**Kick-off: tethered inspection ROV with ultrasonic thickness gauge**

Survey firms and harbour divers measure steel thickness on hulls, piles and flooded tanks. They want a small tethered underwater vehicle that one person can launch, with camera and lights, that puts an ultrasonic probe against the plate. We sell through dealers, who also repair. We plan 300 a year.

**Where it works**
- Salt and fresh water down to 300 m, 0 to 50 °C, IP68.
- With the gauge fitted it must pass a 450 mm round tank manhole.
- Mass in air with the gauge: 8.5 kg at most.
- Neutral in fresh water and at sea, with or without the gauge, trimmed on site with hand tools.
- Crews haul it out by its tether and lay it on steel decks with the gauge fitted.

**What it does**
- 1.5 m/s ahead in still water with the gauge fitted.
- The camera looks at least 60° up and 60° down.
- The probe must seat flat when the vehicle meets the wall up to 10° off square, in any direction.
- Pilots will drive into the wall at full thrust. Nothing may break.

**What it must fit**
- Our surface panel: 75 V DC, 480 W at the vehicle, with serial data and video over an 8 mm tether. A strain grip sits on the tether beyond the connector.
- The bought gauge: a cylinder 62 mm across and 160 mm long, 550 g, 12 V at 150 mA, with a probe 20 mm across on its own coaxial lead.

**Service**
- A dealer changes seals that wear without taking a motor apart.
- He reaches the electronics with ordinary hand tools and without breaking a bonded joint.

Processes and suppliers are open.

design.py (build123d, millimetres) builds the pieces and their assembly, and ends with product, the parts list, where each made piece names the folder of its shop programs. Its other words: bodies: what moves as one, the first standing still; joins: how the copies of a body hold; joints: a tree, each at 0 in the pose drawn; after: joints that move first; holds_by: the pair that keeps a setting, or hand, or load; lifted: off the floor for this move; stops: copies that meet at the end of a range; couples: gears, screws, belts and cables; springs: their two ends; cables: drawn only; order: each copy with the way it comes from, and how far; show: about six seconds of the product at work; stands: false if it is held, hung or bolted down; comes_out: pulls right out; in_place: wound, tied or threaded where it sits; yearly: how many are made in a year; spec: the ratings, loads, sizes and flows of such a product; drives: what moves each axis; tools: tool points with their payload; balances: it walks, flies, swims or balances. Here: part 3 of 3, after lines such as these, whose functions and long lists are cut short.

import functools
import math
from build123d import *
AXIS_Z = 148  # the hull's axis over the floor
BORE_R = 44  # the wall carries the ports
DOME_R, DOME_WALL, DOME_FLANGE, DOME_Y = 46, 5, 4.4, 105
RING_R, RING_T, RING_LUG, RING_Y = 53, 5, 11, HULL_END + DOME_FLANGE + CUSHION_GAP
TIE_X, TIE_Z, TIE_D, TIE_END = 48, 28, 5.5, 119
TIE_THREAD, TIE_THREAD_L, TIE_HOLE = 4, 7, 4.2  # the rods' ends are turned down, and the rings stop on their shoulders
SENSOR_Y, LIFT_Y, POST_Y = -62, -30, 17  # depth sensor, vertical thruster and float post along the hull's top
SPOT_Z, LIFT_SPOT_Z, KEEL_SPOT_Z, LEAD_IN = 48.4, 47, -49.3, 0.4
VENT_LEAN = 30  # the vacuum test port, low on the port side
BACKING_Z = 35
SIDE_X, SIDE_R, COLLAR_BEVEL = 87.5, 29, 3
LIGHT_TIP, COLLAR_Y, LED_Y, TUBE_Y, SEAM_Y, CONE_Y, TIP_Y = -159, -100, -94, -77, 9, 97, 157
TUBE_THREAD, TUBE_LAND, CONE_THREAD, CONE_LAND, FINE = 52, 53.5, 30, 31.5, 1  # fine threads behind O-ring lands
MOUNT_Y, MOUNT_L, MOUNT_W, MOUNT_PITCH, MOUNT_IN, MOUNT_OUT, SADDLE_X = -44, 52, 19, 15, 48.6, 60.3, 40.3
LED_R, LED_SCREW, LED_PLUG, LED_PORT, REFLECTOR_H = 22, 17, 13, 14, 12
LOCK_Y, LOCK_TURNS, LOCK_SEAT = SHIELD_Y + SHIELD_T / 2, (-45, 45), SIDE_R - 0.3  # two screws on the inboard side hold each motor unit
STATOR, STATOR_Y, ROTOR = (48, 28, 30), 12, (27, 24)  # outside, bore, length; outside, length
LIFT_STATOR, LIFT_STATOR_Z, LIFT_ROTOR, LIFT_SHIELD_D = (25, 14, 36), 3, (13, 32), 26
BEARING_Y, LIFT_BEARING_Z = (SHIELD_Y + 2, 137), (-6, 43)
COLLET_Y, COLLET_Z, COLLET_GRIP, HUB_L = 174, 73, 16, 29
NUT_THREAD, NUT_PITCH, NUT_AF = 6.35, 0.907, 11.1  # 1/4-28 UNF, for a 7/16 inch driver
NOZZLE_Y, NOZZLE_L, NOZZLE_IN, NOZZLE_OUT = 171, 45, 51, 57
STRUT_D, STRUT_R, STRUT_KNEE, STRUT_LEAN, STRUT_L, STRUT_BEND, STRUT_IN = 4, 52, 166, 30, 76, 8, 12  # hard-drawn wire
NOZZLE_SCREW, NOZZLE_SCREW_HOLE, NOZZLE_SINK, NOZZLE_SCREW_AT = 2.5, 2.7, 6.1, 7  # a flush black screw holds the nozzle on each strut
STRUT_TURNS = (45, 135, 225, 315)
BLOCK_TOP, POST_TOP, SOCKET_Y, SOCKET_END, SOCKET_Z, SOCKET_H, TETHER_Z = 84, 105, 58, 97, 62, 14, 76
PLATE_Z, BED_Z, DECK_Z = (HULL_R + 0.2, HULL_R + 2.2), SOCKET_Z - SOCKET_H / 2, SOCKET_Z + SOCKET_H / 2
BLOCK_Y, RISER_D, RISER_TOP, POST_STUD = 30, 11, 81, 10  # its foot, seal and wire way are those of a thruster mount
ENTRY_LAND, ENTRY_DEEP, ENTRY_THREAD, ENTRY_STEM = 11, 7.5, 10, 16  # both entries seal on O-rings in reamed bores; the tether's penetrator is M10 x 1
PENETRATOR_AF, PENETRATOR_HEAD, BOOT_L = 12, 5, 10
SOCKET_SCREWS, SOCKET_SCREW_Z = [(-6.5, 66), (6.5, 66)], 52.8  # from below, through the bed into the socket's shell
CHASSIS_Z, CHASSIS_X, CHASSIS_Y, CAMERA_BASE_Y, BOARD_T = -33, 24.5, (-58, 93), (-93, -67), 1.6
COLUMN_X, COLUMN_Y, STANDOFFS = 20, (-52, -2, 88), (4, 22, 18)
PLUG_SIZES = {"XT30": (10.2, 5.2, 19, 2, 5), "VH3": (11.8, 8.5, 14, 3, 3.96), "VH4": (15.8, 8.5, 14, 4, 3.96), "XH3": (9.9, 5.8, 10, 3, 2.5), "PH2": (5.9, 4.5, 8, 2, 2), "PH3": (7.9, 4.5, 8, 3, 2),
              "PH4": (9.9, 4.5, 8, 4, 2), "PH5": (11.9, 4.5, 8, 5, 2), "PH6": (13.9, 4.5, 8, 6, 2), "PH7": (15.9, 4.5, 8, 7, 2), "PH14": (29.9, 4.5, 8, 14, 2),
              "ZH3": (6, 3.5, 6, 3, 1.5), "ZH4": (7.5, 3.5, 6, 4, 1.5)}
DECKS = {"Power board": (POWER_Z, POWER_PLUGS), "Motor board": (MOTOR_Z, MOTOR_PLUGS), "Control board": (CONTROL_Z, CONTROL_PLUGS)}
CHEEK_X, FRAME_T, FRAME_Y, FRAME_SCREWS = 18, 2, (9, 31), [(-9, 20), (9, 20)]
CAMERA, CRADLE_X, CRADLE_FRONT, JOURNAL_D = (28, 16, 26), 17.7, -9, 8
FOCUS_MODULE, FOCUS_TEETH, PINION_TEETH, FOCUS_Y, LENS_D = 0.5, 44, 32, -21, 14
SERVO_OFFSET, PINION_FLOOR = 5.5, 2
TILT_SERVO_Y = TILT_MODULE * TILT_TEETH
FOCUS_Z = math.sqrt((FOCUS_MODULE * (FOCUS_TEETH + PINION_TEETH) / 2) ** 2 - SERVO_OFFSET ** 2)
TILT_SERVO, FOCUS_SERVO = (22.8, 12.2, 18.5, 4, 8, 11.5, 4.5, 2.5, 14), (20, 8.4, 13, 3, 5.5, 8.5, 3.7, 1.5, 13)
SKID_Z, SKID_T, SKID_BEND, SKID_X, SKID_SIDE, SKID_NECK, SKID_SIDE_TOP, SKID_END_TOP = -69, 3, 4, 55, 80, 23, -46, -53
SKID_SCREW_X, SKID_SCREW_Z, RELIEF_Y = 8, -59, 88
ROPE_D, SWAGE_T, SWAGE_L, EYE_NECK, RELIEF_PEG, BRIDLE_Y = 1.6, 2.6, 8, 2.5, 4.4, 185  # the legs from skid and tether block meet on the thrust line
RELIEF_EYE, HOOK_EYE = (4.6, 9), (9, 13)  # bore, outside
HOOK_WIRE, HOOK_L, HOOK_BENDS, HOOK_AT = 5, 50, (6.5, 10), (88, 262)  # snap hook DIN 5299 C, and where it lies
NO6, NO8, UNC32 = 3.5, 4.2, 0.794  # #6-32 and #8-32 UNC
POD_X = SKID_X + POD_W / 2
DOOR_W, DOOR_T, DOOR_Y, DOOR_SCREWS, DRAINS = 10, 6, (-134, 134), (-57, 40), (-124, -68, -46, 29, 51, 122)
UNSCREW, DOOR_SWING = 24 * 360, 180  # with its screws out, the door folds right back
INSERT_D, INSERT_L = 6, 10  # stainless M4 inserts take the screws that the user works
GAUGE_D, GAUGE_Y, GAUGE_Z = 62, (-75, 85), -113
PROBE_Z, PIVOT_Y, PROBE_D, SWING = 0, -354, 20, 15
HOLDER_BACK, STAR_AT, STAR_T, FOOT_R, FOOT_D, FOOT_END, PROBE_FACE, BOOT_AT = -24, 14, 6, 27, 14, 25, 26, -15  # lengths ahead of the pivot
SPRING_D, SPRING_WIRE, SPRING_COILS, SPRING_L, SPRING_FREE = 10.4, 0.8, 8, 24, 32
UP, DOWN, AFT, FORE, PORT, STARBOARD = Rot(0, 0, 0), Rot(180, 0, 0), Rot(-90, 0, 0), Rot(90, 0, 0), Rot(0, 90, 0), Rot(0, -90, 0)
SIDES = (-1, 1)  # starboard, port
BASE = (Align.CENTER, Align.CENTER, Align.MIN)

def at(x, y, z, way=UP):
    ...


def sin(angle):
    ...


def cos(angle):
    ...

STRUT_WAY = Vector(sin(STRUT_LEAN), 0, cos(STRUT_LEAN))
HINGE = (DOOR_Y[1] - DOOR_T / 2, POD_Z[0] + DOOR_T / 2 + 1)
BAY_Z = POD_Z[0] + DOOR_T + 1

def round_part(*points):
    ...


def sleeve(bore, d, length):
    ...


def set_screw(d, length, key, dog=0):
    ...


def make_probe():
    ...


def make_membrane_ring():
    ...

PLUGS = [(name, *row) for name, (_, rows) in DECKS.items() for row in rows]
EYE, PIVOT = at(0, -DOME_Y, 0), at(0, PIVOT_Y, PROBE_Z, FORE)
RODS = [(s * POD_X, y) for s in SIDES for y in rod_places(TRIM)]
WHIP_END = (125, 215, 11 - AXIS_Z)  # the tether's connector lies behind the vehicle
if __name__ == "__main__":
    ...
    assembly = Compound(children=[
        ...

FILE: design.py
        PIVOT * Pos(0, 0, HOLDER_BACK - SPRING_L) * sleeve(SPRING_D - 2 * SPRING_WIRE, SPRING_D, SPRING_L),  # Centring spring-1
        PIVOT * make_probe(),  # Probe-1
        PIVOT * make_membrane_ring(),  # Membrane ring-1
        PIVOT * Pos(0, 0, PROBE_FACE - 1) * Cylinder(PROBE_D / 2, 1, align=BASE),  # Membrane-1
        at(0, PIVOT_Y - STAR_AT - STAR_T / 2, PROBE_Z + PROBE_D / 2 + 10) * set_screw(3, 10, 1.5),  # Probe screw-1
        at(0, PIVOT_Y - BOOT_AT, PROBE_Z, DOWN) * round_part((0, 4), (3.5, 4), (3.5, 10), (4.7, 10), (4.7, 38), (3.7, 55), (0, 55)),  # Probe plug-1
    ])


# ---------------------------------------------------------------- The product

def spot(x, y, z):
    return [x, y, z + AXIS_Z]


def named(piece, *numbers):
    return [f"{piece}-{n}" for n in numbers]


def run(piece, first, last):
    return named(piece, *range(first, last + 1))


def thread(male, d, pitch, start, end, axis=2, place=(0, 0, 0)):
    point = lambda v: [v if k == axis else c for k, c in enumerate(place)]
    return {"male": male, "d": d, "pitch": pitch, "from": point(start), "to": point(end)}


def made(name, material, finish, *threads):
    return {name: {"folder": name.lower().replace(" ", "_"), "material": material, "finish": finish, **({"threads": list(threads)} if threads else {})}}


def unit(name, material, finish, grams, *threads):
    return {"bought": name, "material": material, "finish": finish, "grams": grams, **({"threads": list(threads)} if threads else {})}


def a4(name):
    return {"bought": name, "material": STAINLESS, "finish": "stainless steel"}


def put(names, way=None, travel=40):
    step = {"put": [names] if isinstance(names, str) else names}
    return step if way is None else {**step, "path": way} if isinstance(way, list) else {**step, "from": way, "travel": travel}


def group(name, *steps):
    return {"group": name, "steps": list(steps)}


def plug_copy(board_name, ref):
    kind = next(row[2] for row in PLUGS if row[:2] == (board_name, ref))
    return f"Plug {kind}-{[row[:2] for row in PLUGS if row[2] == kind].index((board_name, ref)) + 1}"


def plug_top(board_name, ref, way):
    _, _, kind, x, y, _ = next(row for row in PLUGS if row[:2] == (board_name + " board", ref))
    return x, y, DECKS[board_name + " board"][0] + BOARD_T + PLUG_SIZES[kind][2], (0, 0, way)


def down_to(ref, x, z):
    """The end of a lead that runs aft beside the control board, and drops into a plug of the motor board."""
    end = plug_top("Motor", ref, -1)
    return (x, end[1] - 12, z, Y), end


def swage_end(eye):
    """How far from an eye's middle the rope leaves its sleeve."""
    return eye[1] / 2 + EYE_NECK + SWAGE_L


def cable(d, colour, *points):
    """Points are x, y, z, direction and, off the hull, the body."""
    return {"d": d, "finish": colour, "through": [[p[4] if len(p) > 4 else "hull", spot(*p[:3]), p[3]] for p in points]}


ALUMINIUM, SHEET, STAINLESS, ACETAL = "aluminium 6061-T6", "aluminium 5052-H32", "stainless steel 316", "acetal (POM)"
SILVER, BLACK, BLACK_METAL, RUBBER = "aluminium", "black plastic", "black anodised", "black rubber"
X, Y, Z, NX, NY, NZ = (1, 0, 0), (0, 1, 0), (0, 0, 1), (-1, 0, 0), (0, -1, 0), (0, 0, -1)
MAIN_MOTOR = "frameless brushless motor 48 x 30, 75 V 160 W, 0.5 N m, with Hall sensors"
LIFT_MOTOR = "frameless brushless motor 25 x 36, 75 V 60 W, 0.13 N m, with Hall sensors"
CAMERA_UNIT = "colour video camera 12 V 1 W with M12 focusing lens"
TILT_UNIT, FOCUS_UNIT = "micro servo 5 V, 0.2 N m, with potentiometer", "sub-micro servo 5 V, 0.05 N m, with potentiometer"
PROBE_UNIT = "ultrasonic probe 2.25 MHz, 13 mm, with membrane and locking ring"
PENETRATOR_UNIT = "overmoulded, water-blocked cable penetrator M10 x 1 for 8 mm cable, rated 600 m, with locking patch"
SOCKET_UNIT = "9-pin low-profile underwater bulkhead socket, rated 600 m open face"
DOORS = ("starboard ballast door", "port ballast door")
PROPS = ("starboard propeller", "port propeller", "vertical propeller")


def bearing(n):
    return [f"Bearing outer ring-{n}", f"Bearing inner ring-{n}"]


def rotor_group(n, shaft, rotor):
    return group(f"rotor {n}", put(shaft), put(rotor, NZ if n == 3 else NY, 60), put(named("Retaining ring", 2 * n - 1, 2 * n), NX, 12))


def thruster_steps(n, s):
    """One side. A driver reaches the port mount's screws through the open starboard holes, and a ball-ended one reaches the starboard screws through the vent.
    The motor unit is built aside; its plugs go through the wire way before it is pushed home."""
    out, inward = (s, 0, 0), (-s, 0, 0)
    return [rotor_group(n, f"Shaft-{n}", f"Thruster rotor-{n}"),
            group(f"stator {n}", put(f"Motor housing-{n}"), put(f"Thruster stator-{n}", NY, 60), put(f"Tube O-ring-{2 * n}", NY, 20)),
            group(f"shield {n}", put(f"End shield-{n}"), put(bearing(2 * n - 1), Y, 12), put(named("Motor wire bush", 2 * n - 1, 2 * n), Y, 12)),
            group(f"motor {n}", put(f"Tail cone-{n}"), put(bearing(2 * n), NY, 70), put(f"Cone O-ring-{n}", NY, 20),
                  put(f"@stator {n}", NY, 30), put(f"@rotor {n}", NY, 210), put(f"@shield {n}", NY, 20)),
            group(f"mount {n}", put(f"Thruster mount-{n}"), put(f"Mount wire bush-{n}", out, 30), put(f"Mount O-ring-{2 * n - 1}", inward, 5), put(f"Mount O-ring-{2 * n}", out, 5)),
            put(f"@mount {n}", out, 20), put(f"Light housing-{n}", out, 20),
            put(named("Mount screw", 2 * n - 1, 2 * n), [[-s * 45, 0, 0], [0, -100, 0]]), put(f"@motor {n}", Y, 40),
            *[put(f"Motor sealing screw-{k}", (-s * cos(turn), 0, s * sin(turn)), 15) for k, turn in enumerate(LOCK_TURNS, 2 * n - 1)],
            group(f"lamp {n}", put(f"LED board-{n}"), put(f"Plug PH2-{2 + n}", Y, 10)), put(f"@lamp {n}", NY, 20), put(f"Reflector-{n}", NY, 20),
            put(named("Reflector screw", 2 * n - 1, 2 * n), NY, 30), put(f"Tube O-ring-{2 * n - 1}", NY, 40), put(f"Light dome-{n}", NY, 50)]


def propeller_steps(n, way):
    back = tuple(-c for c in way)
    return [group(f"cartridge {n}", put(f"Seal cartridge-{n}"), put(f"Lip seal-{2 * n - 1}", back, 10), put(f"Lip seal-{2 * n}", way, 10), put(f"Cartridge O-ring-{n}", back, 10)),
            put(f"@cartridge {n}", way, 70), *([put("Splitter-1", Z, 60), put("Splitter keeper-1", Z, 40)] if n == 3 else []), put(f"Collet-{n}", way, 50),
            group(f"propeller {n}", put(f"Propeller hub-{n}"), put(PROPS[n - 1].capitalize() + "-1", way, 30)), put(f"@propeller {n}", way, 50), put(f"Propeller nut-{n}", way, 20)]


def board_group(name):
    return group(name, put(f"{name}-1"), put([plug_copy(name, row[0]) for row in DECKS[name][1]], Z, 10))


def side_cables(s, motor, hall, light):
    """Motor, Hall and lamp leads of one side tube, through its mount."""
    out, inward = (s, 0, 0), (-s, 0, 0)
    way = lambda y, z: [(s * 64, y, z, inward), (s * 38, y, z, inward)]
    return [cable(3.8, "blue plastic", (s * (SIDE_X + 17), STATOR_Y, 0, NY), (s * (SIDE_X + 17), -12, 0, NY), *way(MOUNT_Y + 2, 2), (s * 28, -30, 12, (0, 1, 1)),
                  (s * 30, -8, 21, Y), *down_to(motor, s * 30, 21)),
            cable(2, "grey plastic", (s * SIDE_X, STATOR_Y, 17, NY), (s * SIDE_X, -12, 17, NY), *way(MOUNT_Y - 2, 2), (s * 25, -34, 15, (0, 1, 1)),
                  (s * 29, -8, 26, Y), *down_to(hall, s * 33, 25)),
            cable(2, "red plastic", (s * (SIDE_X - LED_PLUG), LED_Y + 8, 0, Y), (s * (SIDE_X - LED_PLUG), -58, -2, Y), *way(MOUNT_Y, -3), plug_top("Power", light, -1))]


product = {
    "name": "Underwater inspection ROV with ultrasonic thickness gauge",
    "yearly": 300,
    "pieces": {
        **made("Hull", ALUMINIUM, SILVER), **made("Main dome", "acrylic", "clear"), **made("Dome ring", ALUMINIUM, SILVER),
        **made("Tie rod", STAINLESS, "stainless steel", *[thread(True, TIE_THREAD, 0.7, s * TIE_END, s * (TIE_END - TIE_THREAD_L)) for s in SIDES]),
        **made("Backing plate", ALUMINIUM, SILVER, thread(False, CONE_THREAD, FINE, 40.5, BACKING_Z, place=(0, LIFT_Y, 0)), thread(False, 10, FINE, BORE_R, BACKING_Z, place=(0, SENSOR_Y, 0))),
        **made("Tether block", ALUMINIUM, BLACK_METAL, thread(False, 6, 1, BLOCK_TOP, BLOCK_TOP - POST_STUD - 2, place=(0, POST_Y, 0)),
               thread(False, ENTRY_THREAD, FINE, SOCKET_Y - ENTRY_DEEP - 0.5, SOCKET_Y - ENTRY_STEM - 2, 1, (0, 0, TETHER_Z))),
        **made("Float post", STAINLESS, "stainless steel", thread(True, 6, 1, BLOCK_TOP - POST_STUD, BLOCK_TOP - 2), thread(False, 5, 0.8, POST_TOP, POST_TOP - 10)),
        **made("Thruster mount", ALUMINIUM, SILVER), **made("Mount saddle", ALUMINIUM, SILVER),
        **made("Light housing", ALUMINIUM, SILVER, thread(True, TUBE_THREAD, FINE, LED_Y, TUBE_Y - 9, 1)),
        **made("Light dome", "PC", "#cfcfda plastic", thread(False, TUBE_THREAD, FINE, TUBE_Y - 8.25, LED_Y - 0.5)),  # frosted and translucent
        **made("LED board", "FR4", "white plastic"), **made("Reflector", ALUMINIUM, SILVER),
        **made("Motor housing", ALUMINIUM, SILVER, thread(False, CONE_THREAD, FINE, CONE_Y - 8.25, CONE_Y - 17)),
        **made("Tail cone", ALUMINIUM, BLACK_METAL, thread(True, CONE_THREAD, FINE, CONE_Y - 17, CONE_Y - 9)),
        **made("End shield", ALUMINIUM, SILVER), **made("Shaft", STAINLESS, "stainless steel"), **made("Nozzle", "PVC", BLACK),
        **made("Strut", STAINLESS, "blackened steel", thread(False, NOZZLE_SCREW, 0.45, STRUT_R + STRUT_D / 2, STRUT_R - STRUT_D / 2, 0, (0, 0, NOZZLE_Y + NOZZLE_SCREW_AT))),
        **made("Vertical housing", ALUMINIUM, BLACK_METAL, thread(True, CONE_THREAD, FINE, 34, 41.5)),
        **made("Vertical end shield", ALUMINIUM, SILVER), **made("Vertical shaft", STAINLESS, "stainless steel"),
        **made("Seal cartridge", "acrylic", "clear"), **made("Collet", STAINLESS, "stainless steel", thread(True, NUT_THREAD, NUT_PITCH, HUB_L + 7, 25)),
        **made("Propeller hub", ALUMINIUM, BLACK_METAL), **made("Starboard propeller", "PA12", BLACK), **made("Port propeller", "PA12", BLACK), **made("Vertical propeller", "PA12", BLACK),
        **made("Chassis", "aluminium 6063-T6", SILVER), **made("Power board", "FR4", "green plastic"), **made("Motor board", "FR4", "green plastic"), **made("Control board", "FR4", "green plastic"),
        **made("Camera base", "aluminium 6063-T6", SILVER), **made("Camera frame", SHEET, BLACK_METAL), **made("Camera cradle", "PA12", BLACK), **made("Tilt gear", ACETAL, BLACK), **made("Tilt pinion", ACETAL, BLACK),
        **made("Trunnion", ACETAL, BLACK), **made("Focus gear", ACETAL, BLACK), **made("Focus pinion", ACETAL, BLACK),
        **made("Splitter", "PET", "clear"), **made("Float", "foam", "#e8d81e plastic"),
        **made("Float cap", "PVC", BLACK), **made("Tail cap", "PVC", BLACK),
        **made("Skid plate", SHEET, "dark grey anodised aluminium"), **made("Thruster support", ACETAL, BLACK), **made("Ballast pod", "HDPE", BLACK),
        **made("Pod door", ALUMINIUM, BLACK_METAL), **made("Ballast rod", STAINLESS, "stainless steel"),

        **made("Clamp base", ACETAL, BLACK), **made("Clamp cap", ACETAL, BLACK), **made("Probe rod", ALUMINIUM, SILVER), **made("Upright", ACETAL, BLACK),
        **made("Head block", ACETAL, BLACK), **made("Fork", ACETAL, BLACK), **made("Gimbal ring", ACETAL, BLACK), **made("Probe holder", ACETAL, BLACK),
        **made("Centring spring", "stainless steel 304", "stainless steel"),

        "Thruster stator": unit(MAIN_MOTOR, "steel", "copper", 170), "Thruster rotor": unit(MAIN_MOTOR, "steel", "steel", 80),
        "Vertical stator": unit(LIFT_MOTOR, "steel", "copper", 65), "Vertical rotor": unit(LIFT_MOTOR, "steel", "steel", 26),
        "Bearing outer ring": {"bought": "BEARING 625"}, "Bearing inner ring": {"bought": "BEARING 625"}, "Retaining ring": a4("DIN6799 4"),
        "Lip seal": unit("rotary shaft lip seal 5 x 10 x 4 NBR, pressure type for 30 bar", "rubber NBR", "brass", 0.5),
        "Camera": unit(CAMERA_UNIT, "ABS", BLACK, 16, *[thread(False, 2, 0.4, s * CAMERA[0] / 2, s * (CAMERA[0] / 2 - 4), 0) for s in SIDES]),
        "Lens": unit(CAMERA_UNIT, "aluminium", BLACK, 5),
        "Tilt servo": unit(TILT_UNIT, "ABS", BLACK, 12), "Tilt servo output": unit(TILT_UNIT, "brass", "brass", 1.4, thread(False, 2, 0.4, TILT_SERVO[5], TILT_SERVO[5] - 4)),
        "Focus servo": unit(FOCUS_UNIT, "ABS", BLACK, 4), "Focus servo output": unit(FOCUS_UNIT, "brass", "brass", 0.7, thread(False, 2, 0.4, FOCUS_SERVO[5], FOCUS_SERVO[5] - 4)),
        "Depth sensor": unit("depth and water temperature sensor 50 bar, 3.3 V, M10 x 1", STAINLESS, "stainless steel", 18, thread(True, 10, FINE, -3, -16)),
        "Thickness gauge": unit("ultrasonic thickness gauge 160 x 62, 12 V 150 mA, rated 500 m", ACETAL, BLACK, 550),
        "Probe": unit(PROBE_UNIT, STAINLESS, "stainless steel", 55), "Membrane ring": unit(PROBE_UNIT, STAINLESS, "stainless steel", 9), "Membrane": unit(PROBE_UNIT, "TPU", "#b0303a plastic", 0.4),
        "Probe plug": unit("moulded coaxial plug, probe end", "TPU", RUBBER, 8), "Gauge plug": unit("moulded coaxial plug, gauge end", "TPU", RUBBER, 12),
        "Tether penetrator": unit(PENETRATOR_UNIT, ALUMINIUM, BLACK_METAL, 5, thread(True, ENTRY_THREAD, FINE, -9, -ENTRY_STEM)), "Tether boot": unit(PENETRATOR_UNIT, "TPU", RUBBER, 1),
        "Tether connector": unit("8-pin underwater tether plug 75 V, 10 A a pin, with locking sleeve", "TPU", RUBBER, 35),
        "Socket shell": unit(SOCKET_UNIT, ALUMINIUM, BLACK_METAL, 9, *[thread(False, 3, 0.5, SOCKET_H / 2, SOCKET_H / 2 - 9, 1, (x, 0, y - SOCKET_Y)) for x, y in SOCKET_SCREWS]),
        "Accessory socket": unit(SOCKET_UNIT, "TPU", RUBBER, 13), "Accessory plug": unit("9-pin low-profile underwater plug", "TPU", RUBBER, 32),
        "Thermal pad": unit("thermal pad 28 x 60 x 4.5, 3 W/mK", "silicone", "grey rubber", 16),
        **{f"Plug {kind}": unit(f"JST {kind[:2]} {kind[2:]}-way header with keyed plug", "PA6", "white plastic", 1) for kind in PLUG_SIZES if kind != "XT30"},
        "Plug XT30": unit("XT30 2-way header with keyed plug, 15 A", "PA6", "yellow plastic", 2),
        "Board spacer": unit("spacer 3.2 x 6 x 4", "aluminium", SILVER, 0.2),
        "Lower standoff": unit("hex standoff M3 x 22, male-female", "aluminium", SILVER, 1.6, thread(True, 3, 0.5, 0, -10), thread(False, 3, 0.5, STANDOFFS[1], STANDOFFS[1] - 7)),
        "Upper standoff": unit("hex standoff M3 x 18, male-female", "aluminium", SILVER, 1.3, thread(True, 3, 0.5, 0, -6), thread(False, 3, 0.5, STANDOFFS[2], STANDOFFS[2] - 7)),
        "Dome O-ring": {"bought": "ORING 91.5x2"}, "Tube O-ring": {"bought": "ORING 51x1.5"}, "Cone O-ring": {"bought": "ORING 29x1.5"}, "Vertical O-ring": {"bought": "ORING 28.5x1.5"},
        "Sensor O-ring": {"bought": "ORING 12x1.5"}, "Cartridge O-ring": {"bought": "ORING 13.2x1"}, "Entry O-ring": {"bought": "ORING 8.5x1.5"}, "Dome cushion": {"bought": "ORING 91.5x2"},
        **{name: unit("O-ring 34 x 1.5 NBR", "rubber NBR", RUBBER, 0.2) for name in ("Mount O-ring", "Block O-ring")},
        "Washer": a4("ISO7089 M4"), "Tie rod nut": a4("DIN1587 M4"), "Mount screw": a4("ISO4762 M4x25"), "Block screw": a4("ISO4762 M4x16"), "Reflector screw": a4("ISO4762 M3x12"),
        "Power board screw": a4("ISO7045 M3x10"), "Chassis screw": a4("ISO7045 M3x6"), "Tilt gear screw": a4("ISO7045 M2x20"), "Trunnion screw": a4("ISO7045 M2x10"),
        "Servo screw": a4("ISO7045 M2x5"), "Focus servo screw": a4("TAPPING 2.2x6.5"), "Float screw": a4("ISO7045 M5x10"), "Support screw": a4("ISO7045 M4x12"),
        "Pod screw": a4("ISO7380 M4x25"), "Door screw": a4("ISO7045 M4x16"), "Pod nut": a4("ISO10511 M4"), "Base screw": a4("ISO4762 M3x14"), "Clamp screw": a4("ISO4762 M4x20"),
        "Rod screw": a4("ISO4762 M3x25"), "Rod nut": a4("ISO10511 M3"), "Height screw": a4("ISO4762 M4x45"), "Height nut": a4("ISO10511 M4"),
        "Fork screw": a4("ISO4762 M4x20"), "Probe screw": a4("ISO4026 M3x10"), "Socket screw": a4("ISO7045 M3x10"),
        "Nozzle screw": unit("countersunk screw ISO 10642 M2.5 x 6, with locking patch", STAINLESS, "blackened steel", 0.3, thread(True, NOZZLE_SCREW, 0.45, -1.55, -6)),
        "Pivot screw": unit("dog point set screw ISO 4028 M5 x 10, with locking patch", STAINLESS, "stainless steel", 1, thread(True, 5, 0.8, 0, -7)),
        "Sealing screw": unit("pan head screw M4 x 14 with O-ring under its head", STAINLESS, "stainless steel", 2.4, thread(True, 4, 0.7, 0, -14)),
        "Motor sealing screw": unit("pan head screw M3 x 12 with O-ring under its head", STAINLESS, "stainless steel", 1, thread(True, 3, 0.5, 0, -12)),
        "Vent plug": unit("socket screw plug M10 x 1 with O-ring under its head", STAINLESS, "stainless steel", 7, thread(True, 10, FINE, 0, -6)),
        "Thread insert": unit("self-locking thread insert M4 in M6 x 10", STAINLESS, "stainless steel", 1.1, thread(True, INSERT_D, 1, 0, INSERT_L), thread(False, 4, 0.7, 0, INSERT_L)),
        "Propeller nut": unit("acorn nut 1/4-28, 7/16 inch hexagon", STAINLESS, "stainless steel", 6, thread(False, NUT_THREAD, NUT_PITCH, 0, 8.5)),
        "Skid screw": unit("pan head screw #6-32 x 3/4", STAINLESS, "stainless steel", 1.8, thread(True, NO6, UNC32, 0, -19)),
        "Strain relief screw": unit("pan head screw #8-32 x 3/8", STAINLESS, "stainless steel", 1.8, thread(True, NO8, UNC32, 0, -9.5)),
        "Strain relief washer": unit("flat washer #8 x 0.075", STAINLESS, "stainless steel", 1.4), "Strain relief eye": unit("swaged eye of the 1.6 mm wire rope", STAINLESS, "stainless steel", 1.2),
        "Bridle sleeve": unit("swaged sleeve of the 1.6 mm wire rope", STAINLESS, "stainless steel", 1), "Hook eye": unit("swaged thimble eye of the 1.6 mm wire rope", STAINLESS, "stainless steel", 1.6),
        "Snap hook": unit("snap hook DIN 5299 C 5 x 50, working load 1 kN", STAINLESS, "stainless steel", 16),
        "Skid insert": unit("nylon insulating bush #6", "PA6", "white plastic", 0.1), "Nylon washer": unit("nylon washer #6", "PA6", "white plastic", 0.05),
        **{name: unit("grooved pin ISO 8740 3 x 16", STAINLESS, "stainless steel", 0.9) for name in ("Hinge pin", "Rod pin")},
        "Splitter keeper": {"bought": "ORING 18x1.5"},
        **{name: unit(f"PVC sleeving {size}", "PVC", BLACK, grams) for name, size, grams in (
            ("Motor wire bush", "7 x 10 x 9", 0.4), ("Vertical wire bush", "2.5 x 3 x 9", 0.03), ("Tether wire bush", "8 x 9 x 8", 0.25), ("Accessory wire bush", "3 x 4 x 15", 0.1),
            ("Mount wire bush", "14.5 x 15.5 x 27", 0.8), ("Hull wire bush", "14.5 x 15.5 x 9", 0.3))},
        "Float washer": unit("washer ISO 7093 M5", STAINLESS, "stainless steel", 1.5),
    },
    "bodies": {
        "hull": ["Hull-1"],
        **{name: [shaft, rotor, name.capitalize() + "-1", f"Collet-{n}", f"Propeller hub-{n}", f"Propeller nut-{n}", *named("Bearing inner ring", 2 * n - 1, 2 * n), *named("Retaining ring", 2 * n - 1, 2 * n)]
           for n, name, shaft, rotor in zip((1, 2, 3), PROPS, ("Shaft-1", "Shaft-2", "Vertical shaft-1"), ("Thruster rotor-1", "Thruster rotor-2", "Vertical rotor-1"))},
        "camera": ["Camera cradle-1", "Camera-1", "Tilt gear-1", "Tilt gear screw-1", "Trunnion-1", "Trunnion screw-1", "Focus servo-1", *named("Focus servo screw", 1, 2)],
        "tilt pinion": ["Tilt servo output-1", "Tilt pinion-1", "Servo screw-3"],
        "lens": ["Lens-1", "Focus gear-1"],
        "focus pinion": ["Focus servo output-1", "Focus pinion-1", "Servo screw-4"],
        **{door: [f"Pod door-{n}"] for n, door in enumerate(DOORS, 1)},
        **{f"door screw {n}": [f"Door screw-{n}", f"Washer-{4 + n}"] for n in range(1, 5)},
        "gimbal": ["Gimbal ring-1", *named("Pivot screw", 3, 4)],
        "probe": ["Probe holder-1", "Probe-1", "Membrane ring-1", "Membrane-1", "Probe screw-1", "Probe plug-1"],
    },
    "joins": [
        # The nut closes the collet through a cone, the cartridge sits by its O-ring's friction, and the inner rings are a light push fit between retaining rings
        *[join for n, shaft, rotor, stator, housing, shield, nose in (
            (1, "Shaft-1", "Thruster rotor-1", "Thruster stator-1", "Motor housing-1", "End shield-1", "Tail cone-1"),
            (2, "Shaft-2", "Thruster rotor-2", "Thruster stator-2", "Motor housing-2", "End shield-2", "Tail cone-2"),
            (3, "Vertical shaft-1", "Vertical rotor-1", "Vertical stator-1", "Vertical housing-1", "Vertical end shield-1", "Vertical housing-1"))
          for join in ([rotor, shaft, "glue"], [stator, housing, "glue"], [PROPS[n - 1].capitalize() + "-1", f"Propeller hub-{n}", "glue"], [f"Collet-{n}", shaft, "clamp"], [f"Cartridge O-ring-{n}", nose, "press"],
                       [f"Bearing outer ring-{2 * n - 1}", shield, "press"], [f"Bearing outer ring-{2 * n}", nose, "press"],
                       *[[f"Bearing inner ring-{k}", shaft, "press"] for k in (2 * n - 1, 2 * n)], *[[f"Lip seal-{k}", f"Seal cartridge-{n}", "press"] for k in (2 * n - 1, 2 * n)])],
        ["Vertical end shield-1", "Vertical housing-1", "glue"], *[[plate, "Hull-1", "glue"] for plate in ("Backing plate-1", *run("Mount saddle", 1, 3))],
        *[[f"Strut-{k + 1}", f"Tail cone-{k // 4 + 1}", "glue"] for k in range(8)],
        # Only the header is soldered; the plug that is drawn with it latches and pulls off
        *[[plug_copy(*row[:2]), f"{row[0]}-1", "solder"] for row in PLUGS], *[[f"Plug PH2-{2 + n}", f"LED board-{n}", "solder"] for n in (1, 2)],
        ["Focus gear-1", "Lens-1", "press"], ["Tilt pinion-1", "Tilt servo output-1", "press"], ["Focus pinion-1", "Focus servo output-1", "press"],  # on a knurl and on splines
        ["Snap hook-1", "Hook eye-1", "linked"], ["Accessory plug-1", "Accessory socket-1", "press"],  # the plug pulls off by hand
        # The splitter is pushed on by hand and kept by an O-ring; the pad sticks by its tacky side
        ["Splitter-1", "Vertical housing-1", "press"], ["Thermal pad-1", "Chassis-1", "glue"], *[[cap, "Float-1", "glue"] for cap in ("Float cap-1", "Float cap-2", "Tail cap-1")],
        *[[f"Motor wire bush-{k + 1}", f"End shield-{k // 2 + 1}", "glue"] for k in range(4)], *[[f"Mount wire bush-{n}", f"Thruster mount-{n}", "glue"] for n in (1, 2)], ["Hull wire bush-1", "Hull-1", "glue"],
        *[[f"Vertical wire bush-{n}", "Vertical end shield-1", "glue"] for n in (1, 2)], *[[f"{lead} wire bush-1", "Tether block-1", "glue"] for lead in ("Tether", "Accessory")],
        *[[f"Hinge pin-{n}", f"Ballast pod-{n}", "press"] for n in (1, 2)], ["Rod pin-1", "Probe rod-1", "press"],  # the pins' grooves bite
        *[[f"Clamp base-{n}", "Probe rod-1", "clamp"] for n in (1, 2)], *[[f"Clamp cap-{n}", "Thickness gauge-1", "clamp"] for n in (1, 2)], ["Head block-1", "Upright-1", "clamp"],
        ["Gauge plug-1", "Thickness gauge-1", "press"], ["Probe plug-1", "Probe-1", "press"],  # push-pull plugs
    ],
    "joints": [
        *[{"name": name, "type": "hinge", "on": "hull", "moves": name, "at": spot(s * SIDE_X, BEARING_Y[1], 0), "axis": Y} for name, s in zip(PROPS, SIDES)],
        {"name": PROPS[2], "type": "hinge", "on": "hull", "moves": PROPS[2], "at": spot(0, LIFT_Y, LIFT_BEARING_Z[1]), "axis": Z},
        {"name": "camera tilt", "type": "hinge", "on": "hull", "moves": "camera", "at": spot(0, -DOME_Y, 0), "axis": X, "range": [-80, 80]},
        {"name": "tilt pinion", "type": "hinge", "on": "hull", "moves": "tilt pinion", "at": spot(-CHEEK_X, TILT_SERVO_Y - DOME_Y, 0), "axis": X},
        {"name": "camera focus", "type": "hinge", "on": "camera", "moves": "lens", "at": spot(0, -DOME_Y - 11, 0), "axis": Y, "range": [-60, 60]},
        {"name": "focus pinion", "type": "hinge", "on": "camera", "moves": "focus pinion", "at": spot(-SERVO_OFFSET, -DOME_Y - 13, FOCUS_Z), "axis": Y},
        {"name": "probe pitch", "type": "hinge", "on": "hull", "moves": "gimbal", "at": spot(0, PIVOT_Y, PROBE_Z), "axis": X, "range": [-SWING, SWING]},
        {"name": "probe yaw", "type": "hinge", "on": "gimbal", "moves": "probe", "at": spot(0, PIVOT_Y, PROBE_Z), "axis": Z, "range": [-SWING, SWING]},
        *[{"name": f"door screw {n}", "type": "screw", "on": "hull", "moves": f"door screw {n}", "at": spot(s * POD_X, y, BAY_Z), "axis": NZ, "pitch": 0.7, "range": [0, UNSCREW], "comes_out": True}
          for n, (s, y) in enumerate([(s, y) for s in SIDES for y in DOOR_SCREWS], 1)],
        *[{"name": door, "type": "hinge", "on": "hull", "moves": door, "at": spot(s * POD_X, *HINGE), "axis": X, "range": [0, DOOR_SWING], "holds_by": "hand", "lifted": True,
           "after": {f"door screw {k}": UNSCREW for k in (2 * n - 1, 2 * n)}} for n, s, door in zip((1, 2), SIDES, DOORS)],
    ],
    "stops": [*[{"joint": joint, "at": s * SWING, "between": ["Gimbal ring-1", other]} for joint, other in (("probe pitch", "Fork-1"), ("probe yaw", "Probe holder-1")) for s in SIDES],
              *[{"joint": door, "at": DOOR_SWING, "between": [f"Pod door-{n}", f"Ballast pod-{n}"]} for n, door in enumerate(DOORS, 1)]],
    "couples": [{"follows": "tilt pinion", "drive": "camera tilt", "ratio": -1, "between": ["Tilt pinion-1", "Tilt gear-1"]},
                {"follows": "focus pinion", "drive": "camera focus", "ratio": -FOCUS_TEETH / PINION_TEETH, "between": ["Focus pinion-1", "Focus gear-1"]}],
    "springs": [{"copy": "Centring spring-1", "from": ["hull", spot(0, PIVOT_Y - HOLDER_BACK + SPRING_L, PROBE_Z)], "to": ["probe", spot(0, PIVOT_Y - HOLDER_BACK, PROBE_Z)]}],
    "drives": [
        *[{"joint": PROPS[n - 1], "by": [f"Thruster stator-{n}", f"Thruster rotor-{n}"], "rated": 0.5, "peak": 1, "speed": 18000} for n in (1, 2)],
        {"joint": PROPS[2], "by": ["Vertical stator-1", "Vertical rotor-1"], "rated": 0.13, "peak": 0.3, "speed": 27000},
        {"joint": "camera tilt", "by": ["Tilt servo-1", "Tilt servo output-1"], "rated": 0.07, "peak": 0.18, "speed": 300},
        {"joint": "camera focus", "by": ["Focus servo-1", "Focus servo output-1"], "rated": 0.02, "peak": 0.06, "speed": 300},
    ],
    "tools": [{"on": "Membrane-1", "at": spot(0, PIVOT_Y - PROBE_FACE, PROBE_Z), "payload_kg": 0}],  # the probe presses on a wall, and carries nothing
    "balances": True,  # it swims
    # Rails. 75 V, 6.4 A, to which the control board holds the vehicle's total through its motor commands: surface panel, tether, power board J1 and its time-lag fuse. The panel trips above that or on a leak from either pole to the sea, and its switch is the emergency stop.
    #   Each pole has two pins of the tether plug (20 A), two cores of 0.75 mm2, one XT30 contact (15 A), and from power board J2 to motor board J1 two VH contacts (14 A).
    #   A brake transistor on the power board holds the rail under 90 V when the propellers slow.
    #   12 V, 1 A: converter on the power board, for lamp regulators, camera and, through a switch there that limits at 0.3 A, the gauge; the gate drivers have their own.
    #   5 V, 1 A: from 12 V, for servos, video driver and Hall sensors. 3.3 V, 0.2 A: on the control board; the current amplifiers have their own.
    # Starboard, port and vertical motor (2.5, 2.5 and 1 A): a bridge each on the motor board, which limits them to their peaks of 5, 5 and 2.3 A. No holding brakes.
    #   Phases A, B, C at J2 to J4 (0.5, 0.5 and 0.14 mm2), Hall sensors A, B, C at J5 to J7. The controller reads each current, and stops a motor that stays over its rating for 2 s.
    # Lamps (26 V, 0.53 A each): two current regulators on the power board, each behind a fuse of 1 A, J4 and J5.
    # Control board: J1 supply, J2 motor commands, currents and enable (which drops a second after the last command), J3 isolated RS-485 and balanced video, a tether pair each, J4 gauge,
    #   J5 tilt servo, J6 focus servo, J7 camera, J8 depth and water temperature. Compass, gyroscopes, accelerometers and humidity sensor are at the stern of that board.
    # The cores of penetrator and socket get their plugs once they are through the tether block; every plug passes the hull's port that its lead comes through.
    # The leads in the hull are 150 mm longer than drawn, and are plugged in at the stern before the chassis slides home
    "cables": [
        cable(5.5, "#f2501e rubber", (0, GAUGE_Y[0] - 75, GAUGE_Z, NY), (21, -186, -116, X), (45, -145, -117, (0.15, 1, 0)), (48, -20, -122, (0, 1, -0.1)), (45, 80, -136, (-0.2, 1, -0.1)),
              (8, 112, -143, NX), (-34, 72, -144, (-0.45, -1, 0)), (-86, -35, -141, (-0.2, -1, 0)), (-62, -190, -136, (0.45, -1, 0.05)), (5, -279, -132, (1, -1, 0.1)),
              (15, -316, -108, (-0.3, -1, 1)), (0, PIVOT_Y - BOOT_AT, PROBE_Z - 55, Z, "probe")),
        cable(8, RUBBER, (0, SOCKET_Y + PENETRATOR_HEAD + BOOT_L, TETHER_Z, Y), (-1, 135, TETHER_Z, Y), (-11, 175, 52, (-0.2, 0.6, -1)), (-20, 192, -35, NZ), (10, 178, -125, (1, -0.4, -0.7)), (95, 160, -140, X), (*WHIP_END, Y)),
        # The strain relief: a bridle from skid and tether block, and a tail whose hook clips to the grip on the surface tether, beyond the connector.
        # Pulled straight, the hook stops about 100 mm short of the connector's face, so that lead and connector hang slack
        cable(ROPE_D, "stainless steel", (0, RELIEF_Y + swage_end(RELIEF_EYE), SKID_Z - SWAGE_T / 2, Y), (0, RING_Y + RING_T + 1, SKID_Z - 1, (0, 1, 0.2)), (0, 135, -52, (0, 1, 1.05)), (0, BRIDLE_Y, -0.8, (0, 1, 0.7))),
        cable(ROPE_D, "stainless steel", (0, RELIEF_Y + swage_end(RELIEF_EYE), PLATE_Z[1] + SWAGE_T / 2, (0, 1, 0.1)), (0, RING_Y + RING_T, RING_R + 1, Y), (0, 128, 47, (0, 1, -0.8)), (0, BRIDLE_Y, 0.8, (0, 1, -0.7))),
        cable(ROPE_D, "stainless steel", (0, BRIDLE_Y + SWAGE_L, 0, Y), (2, 232, -40, (0.1, 0.1, -1)), (25, 215, -115, (0.8, -0.4, -1)), (66, 208, -141, (1, 0.5, -0.1)),
              (HOOK_AT[0], HOOK_AT[1] - swage_end(HOOK_EYE), HOOK_EYE[1] / 2 - AXIS_Z, Y)),
        cable(6, RUBBER, (0, SOCKET_END + 55, SOCKET_Z, Y), (9, 180, 25, NZ), (8, 165, -70, (-0.1, -0.4, -1)), (0, GAUGE_Y[1] + 16, GAUGE_Z, NY)),
        *side_cables(-1, "J2", "J5", "J4"), *side_cables(1, "J3", "J6", "J5"),
        cable(2.4, "blue plastic", (10.5, LIFT_Y, LIFT_STATOR_Z, NZ), (10.5, LIFT_Y, -9, NZ), (18, LIFT_Y + 2, -17, (1, 0.3, 0)), (26, LIFT_Y + 4, -8, Z), (34, -10, 14, (0.3, 1, 0.3)), (38, 10, 16, Y), *down_to("J4", 38, 19)),
        cable(2, "grey plastic", (0, LIFT_Y - 10.5, LIFT_STATOR_Z, NZ), (0, LIFT_Y - 10.5, -9, NZ), (8, LIFT_Y - 11, -17, X), (17, LIFT_Y - 9, -7, Z), (22, -18, 24, (0.2, 1, 0.4)), *down_to("J7", 29, 29)),
        cable(4.2, "red plastic", (1, SOCKET_Y - ENTRY_STEM, TETHER_Z, NY), (1, BLOCK_Y + 6, TETHER_Z, NY), (1, BLOCK_Y - 2.5, 66, NZ), (1, BLOCK_Y - 2.5, SADDLE_X, NZ), (7, 12, 26, (0.5, -1, 0)),
              (17, -8, 24, (0.3, -1, -0.4)), (21, -20, 6, NZ), plug_top("Power", "J1", -1)),
        cable(2, "yellow plastic", (-2.3, SOCKET_Y - ENTRY_STEM, TETHER_Z, NY), (-2.3, BLOCK_Y + 6, TETHER_Z, NY), (-3, BLOCK_Y, 68, NZ), (-3, BLOCK_Y + 1, SADDLE_X, NZ), plug_top("Control", "J3", -1)),
        cable(2, "white plastic", (0, SOCKET_Y - ENTRY_DEEP + 0.5, SOCKET_Z, NY), (0, BLOCK_Y + 6, SOCKET_Z, NY), (1, BLOCK_Y + 1.5, 55, NZ), (2, BLOCK_Y + 3, SADDLE_X, NZ), plug_top("Control", "J4", -1)),
        cable(4.2, "red plastic", plug_top("Power", "J2", 1), (-25, -18, 8, (-0.3, 0.3, 1)), (-30, -4, 21, Y), plug_top("Motor", "J1", -1)),
        cable(2, "grey plastic", plug_top("Power", "J3", 1), (2, 97, -12, Y), (10, 110, 8, Z), (16, 88, 31, NY), (20, 68, 32, NY), plug_top("Control", "J1", -1)),
        cable(1.2, "grey plastic", plug_top("Motor", "J8", 1), (0, 95, 9, Y), (0, 102, 19, Z), (0, 95, 30, NY), plug_top("Control", "J2", -1)),
        cable(1.8, "orange plastic", (0.5, TILT_SERVO_Y - DOME_Y, 12, X), (7, -62, 15, Y), (-8, -51, 20, (-1, 0.3, 0.2)), (-19, -30, 25, Y), (-21, 2, 30, Y), plug_top("Control", "J5", -1)),
        cable(1.8, "green plastic", (0, SENSOR_Y, SPOT_Z - 16, NZ), (-6, -56, 26, (-1, 1, 0)), (-18, -34, 30, Y), (-18, 12, 32, Y), plug_top("Control", "J8", -1)),
        cable(1.5, "orange plastic", (5, 2.5 - DOME_Y, FOCUS_Z, Y, "camera"), (6, 16 - DOME_Y, 6, NZ, "camera"), (9, -76, -20, Y), (16, -61, 2, (0.2, 0.5, 1)), (19, -48, 24, (0, 1, 0.5)), (19, 0, 30, Y), plug_top("Control", "J6", -1)),
        cable(1.5, "yellow plastic", (2, 8 - DOME_Y, 0, Y, "camera"), (4, -77, -18, Y), (12, -63, 0, (0.2, 0.6, 1)), (17, -42, 28, (0, 1, 0.4)), (17, 10, 32, Y), plug_top("Control", "J7", -1)),
    ],
    "order": [
        put("Hull-1"), *[put(f"Mount saddle-{n}", [[-s * 20, 0, 0], [0, -100, 0]]) for n, s in zip((1, 2), SIDES)], put("Mount saddle-3", [[0, 0, -10], [0, 110, 0]]),
        put("Backing plate-1", [[0, 0, -10], [0, -140, 0]]), *thruster_steps(2, 1), *thruster_steps(1, -1), put("Sensor O-ring-1", Z, 10), put("Depth sensor-1", Z, 30),
        group("penetrator", put(["Tether penetrator-1", "Tether boot-1"]), put("Entry O-ring-1", NY, 20)), group("socket", put(["Socket shell-1", "Accessory socket-1"]), put("Entry O-ring-2", NY, 10)),
        group("tether block", put("Tether block-1"), put("Float post-1", Z, 20), put(["Tether wire bush-1", "Accessory wire bush-1"], Y, 70), put("@penetrator", Y, 60),
              put("Strain relief eye-2", Z, 10), put("@socket", Y, 60), put(named("Socket screw", 1, 2), NZ, 20), put("Block O-ring-1", NZ, 10)),
        put("Hull wire bush-1", Z, 20), put("@tether block", Z, 30), put(named("Block screw", 1, 2), [[0, 0, -25], [0, 110, 0]]),
        rotor_group(3, "Vertical shaft-1", "Vertical rotor-1"), group("shield 3", put("Vertical end shield-1"), put(bearing(5), Z, 12), put(named("Vertical wire bush", 1, 2), Z, 12)),
        group("vertical motor", put("Vertical housing-1"), put(bearing(6), NZ, 65), put("Vertical stator-1", NZ, 55), put("@rotor 3", NZ, 105), put("@shield 3", NZ, 15), put("Vertical O-ring-1", NZ, 60)),
        put("@vertical motor", Z, 70),  # into the empty hull, where its leads turn freely with it
        # Boards, rear dome and ring pass between the bonded struts, now and at each service
        *[put(f"Strut-{k}", tuple(STRUT_WAY.rotate(Axis.Z, turn).rotate(Axis.X, -90)), 20) for k, turn in enumerate(2 * STRUT_TURNS, 1)],
        group("camera", put("Camera cradle-1"), put(["Camera-1", "Lens-1"], NY, 30), put("Focus gear-1", NY, 15), put(["Focus servo-1", "Focus servo output-1"], Z, 20),
              put(named("Focus servo screw", 1, 2), NY, 20), put("Focus pinion-1", NY, 15), put("Servo screw-4", NY, 10)),
        group("tilt unit", put("Camera base-1"), put("Camera frame-1", Z, 10), put(named("Chassis screw", 5, 6), Z, 70),
              put(["Tilt servo-1", "Tilt servo output-1"], [[13, 0, 0], [0, 30, 0]]), put(named("Servo screw", 1, 2), X, 45), put("@camera", NY, 40),
              put("Tilt gear-1", NX, 20), put("Trunnion-1", X, 20), put("Tilt gear screw-1", NX, 30), put("Trunnion screw-1", X, 20), put("Tilt pinion-1", NX, 15), put("Servo screw-3", NX, 10)),
        put("@tilt unit", [[0, 0, 4.5], [0, -80, 0]]), put("Sealing screw-1", NZ, 20), *[board_group(name) for name in DECKS],
        group("electronics", put("Chassis-1"), put(["Thermal pad-1", *run("Board spacer", 1, 6)], Z, 10),
              put("@Power board", Z, 20), put(named("Power board screw", 1, 2), Z, 70), put(run("Lower standoff", 1, 4), Z, 20), put("@Motor board", Z, 20),
              put(run("Upper standoff", 1, 4), Z, 20), put("@Control board", Z, 20), put(run("Chassis screw", 1, 4), Z, 20)),
        put("@electronics", [[0, 0, 4.5], [0, 200, 0]]), put(named("Sealing screw", 2, 3), NZ, 20),
        *[step for n, way, back in ((1, NY, Y), (2, Y, NY))
          for step in (group(f"dome {n}", put(f"Main dome-{n}"), put(f"Dome O-ring-{n}", back, 10), put(f"Dome cushion-{n}", way, 50)), put(f"@dome {n}", way, 95))],
        put("Dome ring-1", NY, 60), put(named("Tie rod", 1, 2), Y, 310), put(named("Washer", 1, 2), NY, 10), put(named("Tie rod nut", 1, 2), NY, 10),
        put("Dome ring-2", Y, 85), put(named("Washer", 3, 4), Y, 10), put(named("Tie rod nut", 3, 4), Y, 10),
        put(named("Nozzle", 1, 2), Y, 20), *[put(f"Nozzle screw-{k}", (cos(turn), 0, -sin(turn)), 15) for k, turn in enumerate(2 * STRUT_TURNS, 1)],
        *propeller_steps(1, Y), *propeller_steps(2, Y), *propeller_steps(3, Z), put("Vent plug-1", (cos(VENT_LEAN), 0, -sin(VENT_LEAN)), 15),
        *[group(f"pod {n}", put(f"Ballast pod-{n}"), put(named("Thread insert", 2 * n - 1, 2 * n), NZ, 25),
                *[put(rod, NZ, 45) for rod in run("Ballast rod", (n - 1) * len(RODS) // 2 + 1, n * len(RODS) // 2)], put(f"Pod door-{n}", NZ, 15),
                put(f"Hinge pin-{n}", X, 20), put(named("Washer", 3 + 2 * n, 4 + 2 * n), NZ, 10), put(named("Door screw", 2 * n - 1, 2 * n), NZ, 25)) for n in (1, 2)],
        group("skid", put("Skid plate-1"), put("@pod 1", NX, 20), put("@pod 2", X, 20), put(named("Pod screw", 1, 2), NX, 30), put(named("Pod screw", 3, 4), X, 30),
              put(named("Pod nut", 1, 2), X, 15), put(named("Pod nut", 3, 4), NX, 15), put(named("Thruster support", 1, 2), Z, 30), put(named("Support screw", 1, 2), NZ, 20)),
        put("@skid", NZ, 60), put(named("Skid insert", 1, 2), NY, 10), put(named("Skid insert", 3, 4), Y, 10),
        put(named("Nylon washer", 1, 2), NY, 10), put(named("Skid screw", 1, 2), NY, 25), put(named("Nylon washer", 3, 4), Y, 10), put(named("Skid screw", 3, 4), Y, 25),
        put("Strain relief eye-1", NZ, 10), put("Strain relief washer-1", NZ, 10), put("Strain relief screw-1", NZ, 15),
        put(["Bridle sleeve-1", "Snap hook-1"], Y, 40), {"put": ["Hook eye-1"], "in_place": "threaded"},
        group("rod", put("Probe rod-1"), put("Rod pin-1", X, 20)), put("@rod", NZ, 40),
        *[step for n in (1, 2) for step in (group(f"base {n}", put(f"Clamp base-{n}"), put(named("Thread insert", 3 + 2 * n, 4 + 2 * n), NZ, 15)), put(f"@base {n}", NZ, 40))],
        put(run("Base screw", 1, 8), NZ, 50), put("Thickness gauge-1", NZ, 50),
        put(named("Clamp cap", 1, 2), NZ, 40), put(run("Clamp screw", 1, 4), NZ, 40), put("Gauge plug-1", NY, 20),
        put("Upright-1", NY, 25), put("Rod screw-1", NX, 30), put("Rod nut-1", X, 10), put("Head block-1", Z, 50), put("Height screw-1", NY, 50), put("Height nut-1", Y, 15),
        group("probe", put("Probe holder-1"), put("Gimbal ring-1", Y, 40), put("Pivot screw-3", Z, 30), put("Pivot screw-4", NZ, 30), put("Probe-1", NY, 55), put("Membrane-1", NY, 10),
              put("Membrane ring-1", NY, 15), put("Probe screw-1", Z, 15), put("Probe plug-1", NZ, 20)),
        put("Fork-1", Z, 30), put(named("Fork screw", 1, 2), Z, 30), put("Centring spring-1", NY, 20), put("@probe", NY, 45), put("Pivot screw-1", NX, 15), put("Pivot screw-2", X, 15),
        put("Accessory plug-1", Y, 60), put("Tether connector-1", Y, 20),
        group("float", put("Float-1"), put(named("Float cap", 1, 2), Z, 10), put("Tail cap-1", Y, 10)), put("@float", Z, 110), put("Float washer-1", Z, 25), put("Float screw-1", Z, 30),
    ],
    "show": [
        {"light": True, "seconds": 0.4},
        {"move": {PROPS[2]: 1080, "camera tilt": 70}, "seconds": 1.3},
        {"move": {PROPS[0]: -1440, PROPS[1]: 1440, "camera tilt": -50}, "seconds": 1.6, "steady": True},
        {"move": {PROPS[0]: -2160, PROPS[1]: 2160, "camera tilt": 5, "camera focus": 60, "probe yaw": 14, "probe pitch": -10}, "seconds": 1.4},
        {"move": {PROPS[0]: -2520, PROPS[1]: 2520, PROPS[2]: 720, "camera focus": 0, "probe yaw": 0, "probe pitch": 0}, "seconds": 1.3},
    ],
    "stands": False,  # it hangs in the water or from its tether; with the gauge fitted it lies on its float on deck
    "spec": {"grams": 7000, "size": [289, None, None], "depth_m": 300, "volts": 75, "watts": 480, "ip": 68, "use": "wet, outdoor, salt water", "celsius": [0, 50],
             "loads": [{"on": "Probe holder-1", "newtons": 93, "way": Y}]},
}
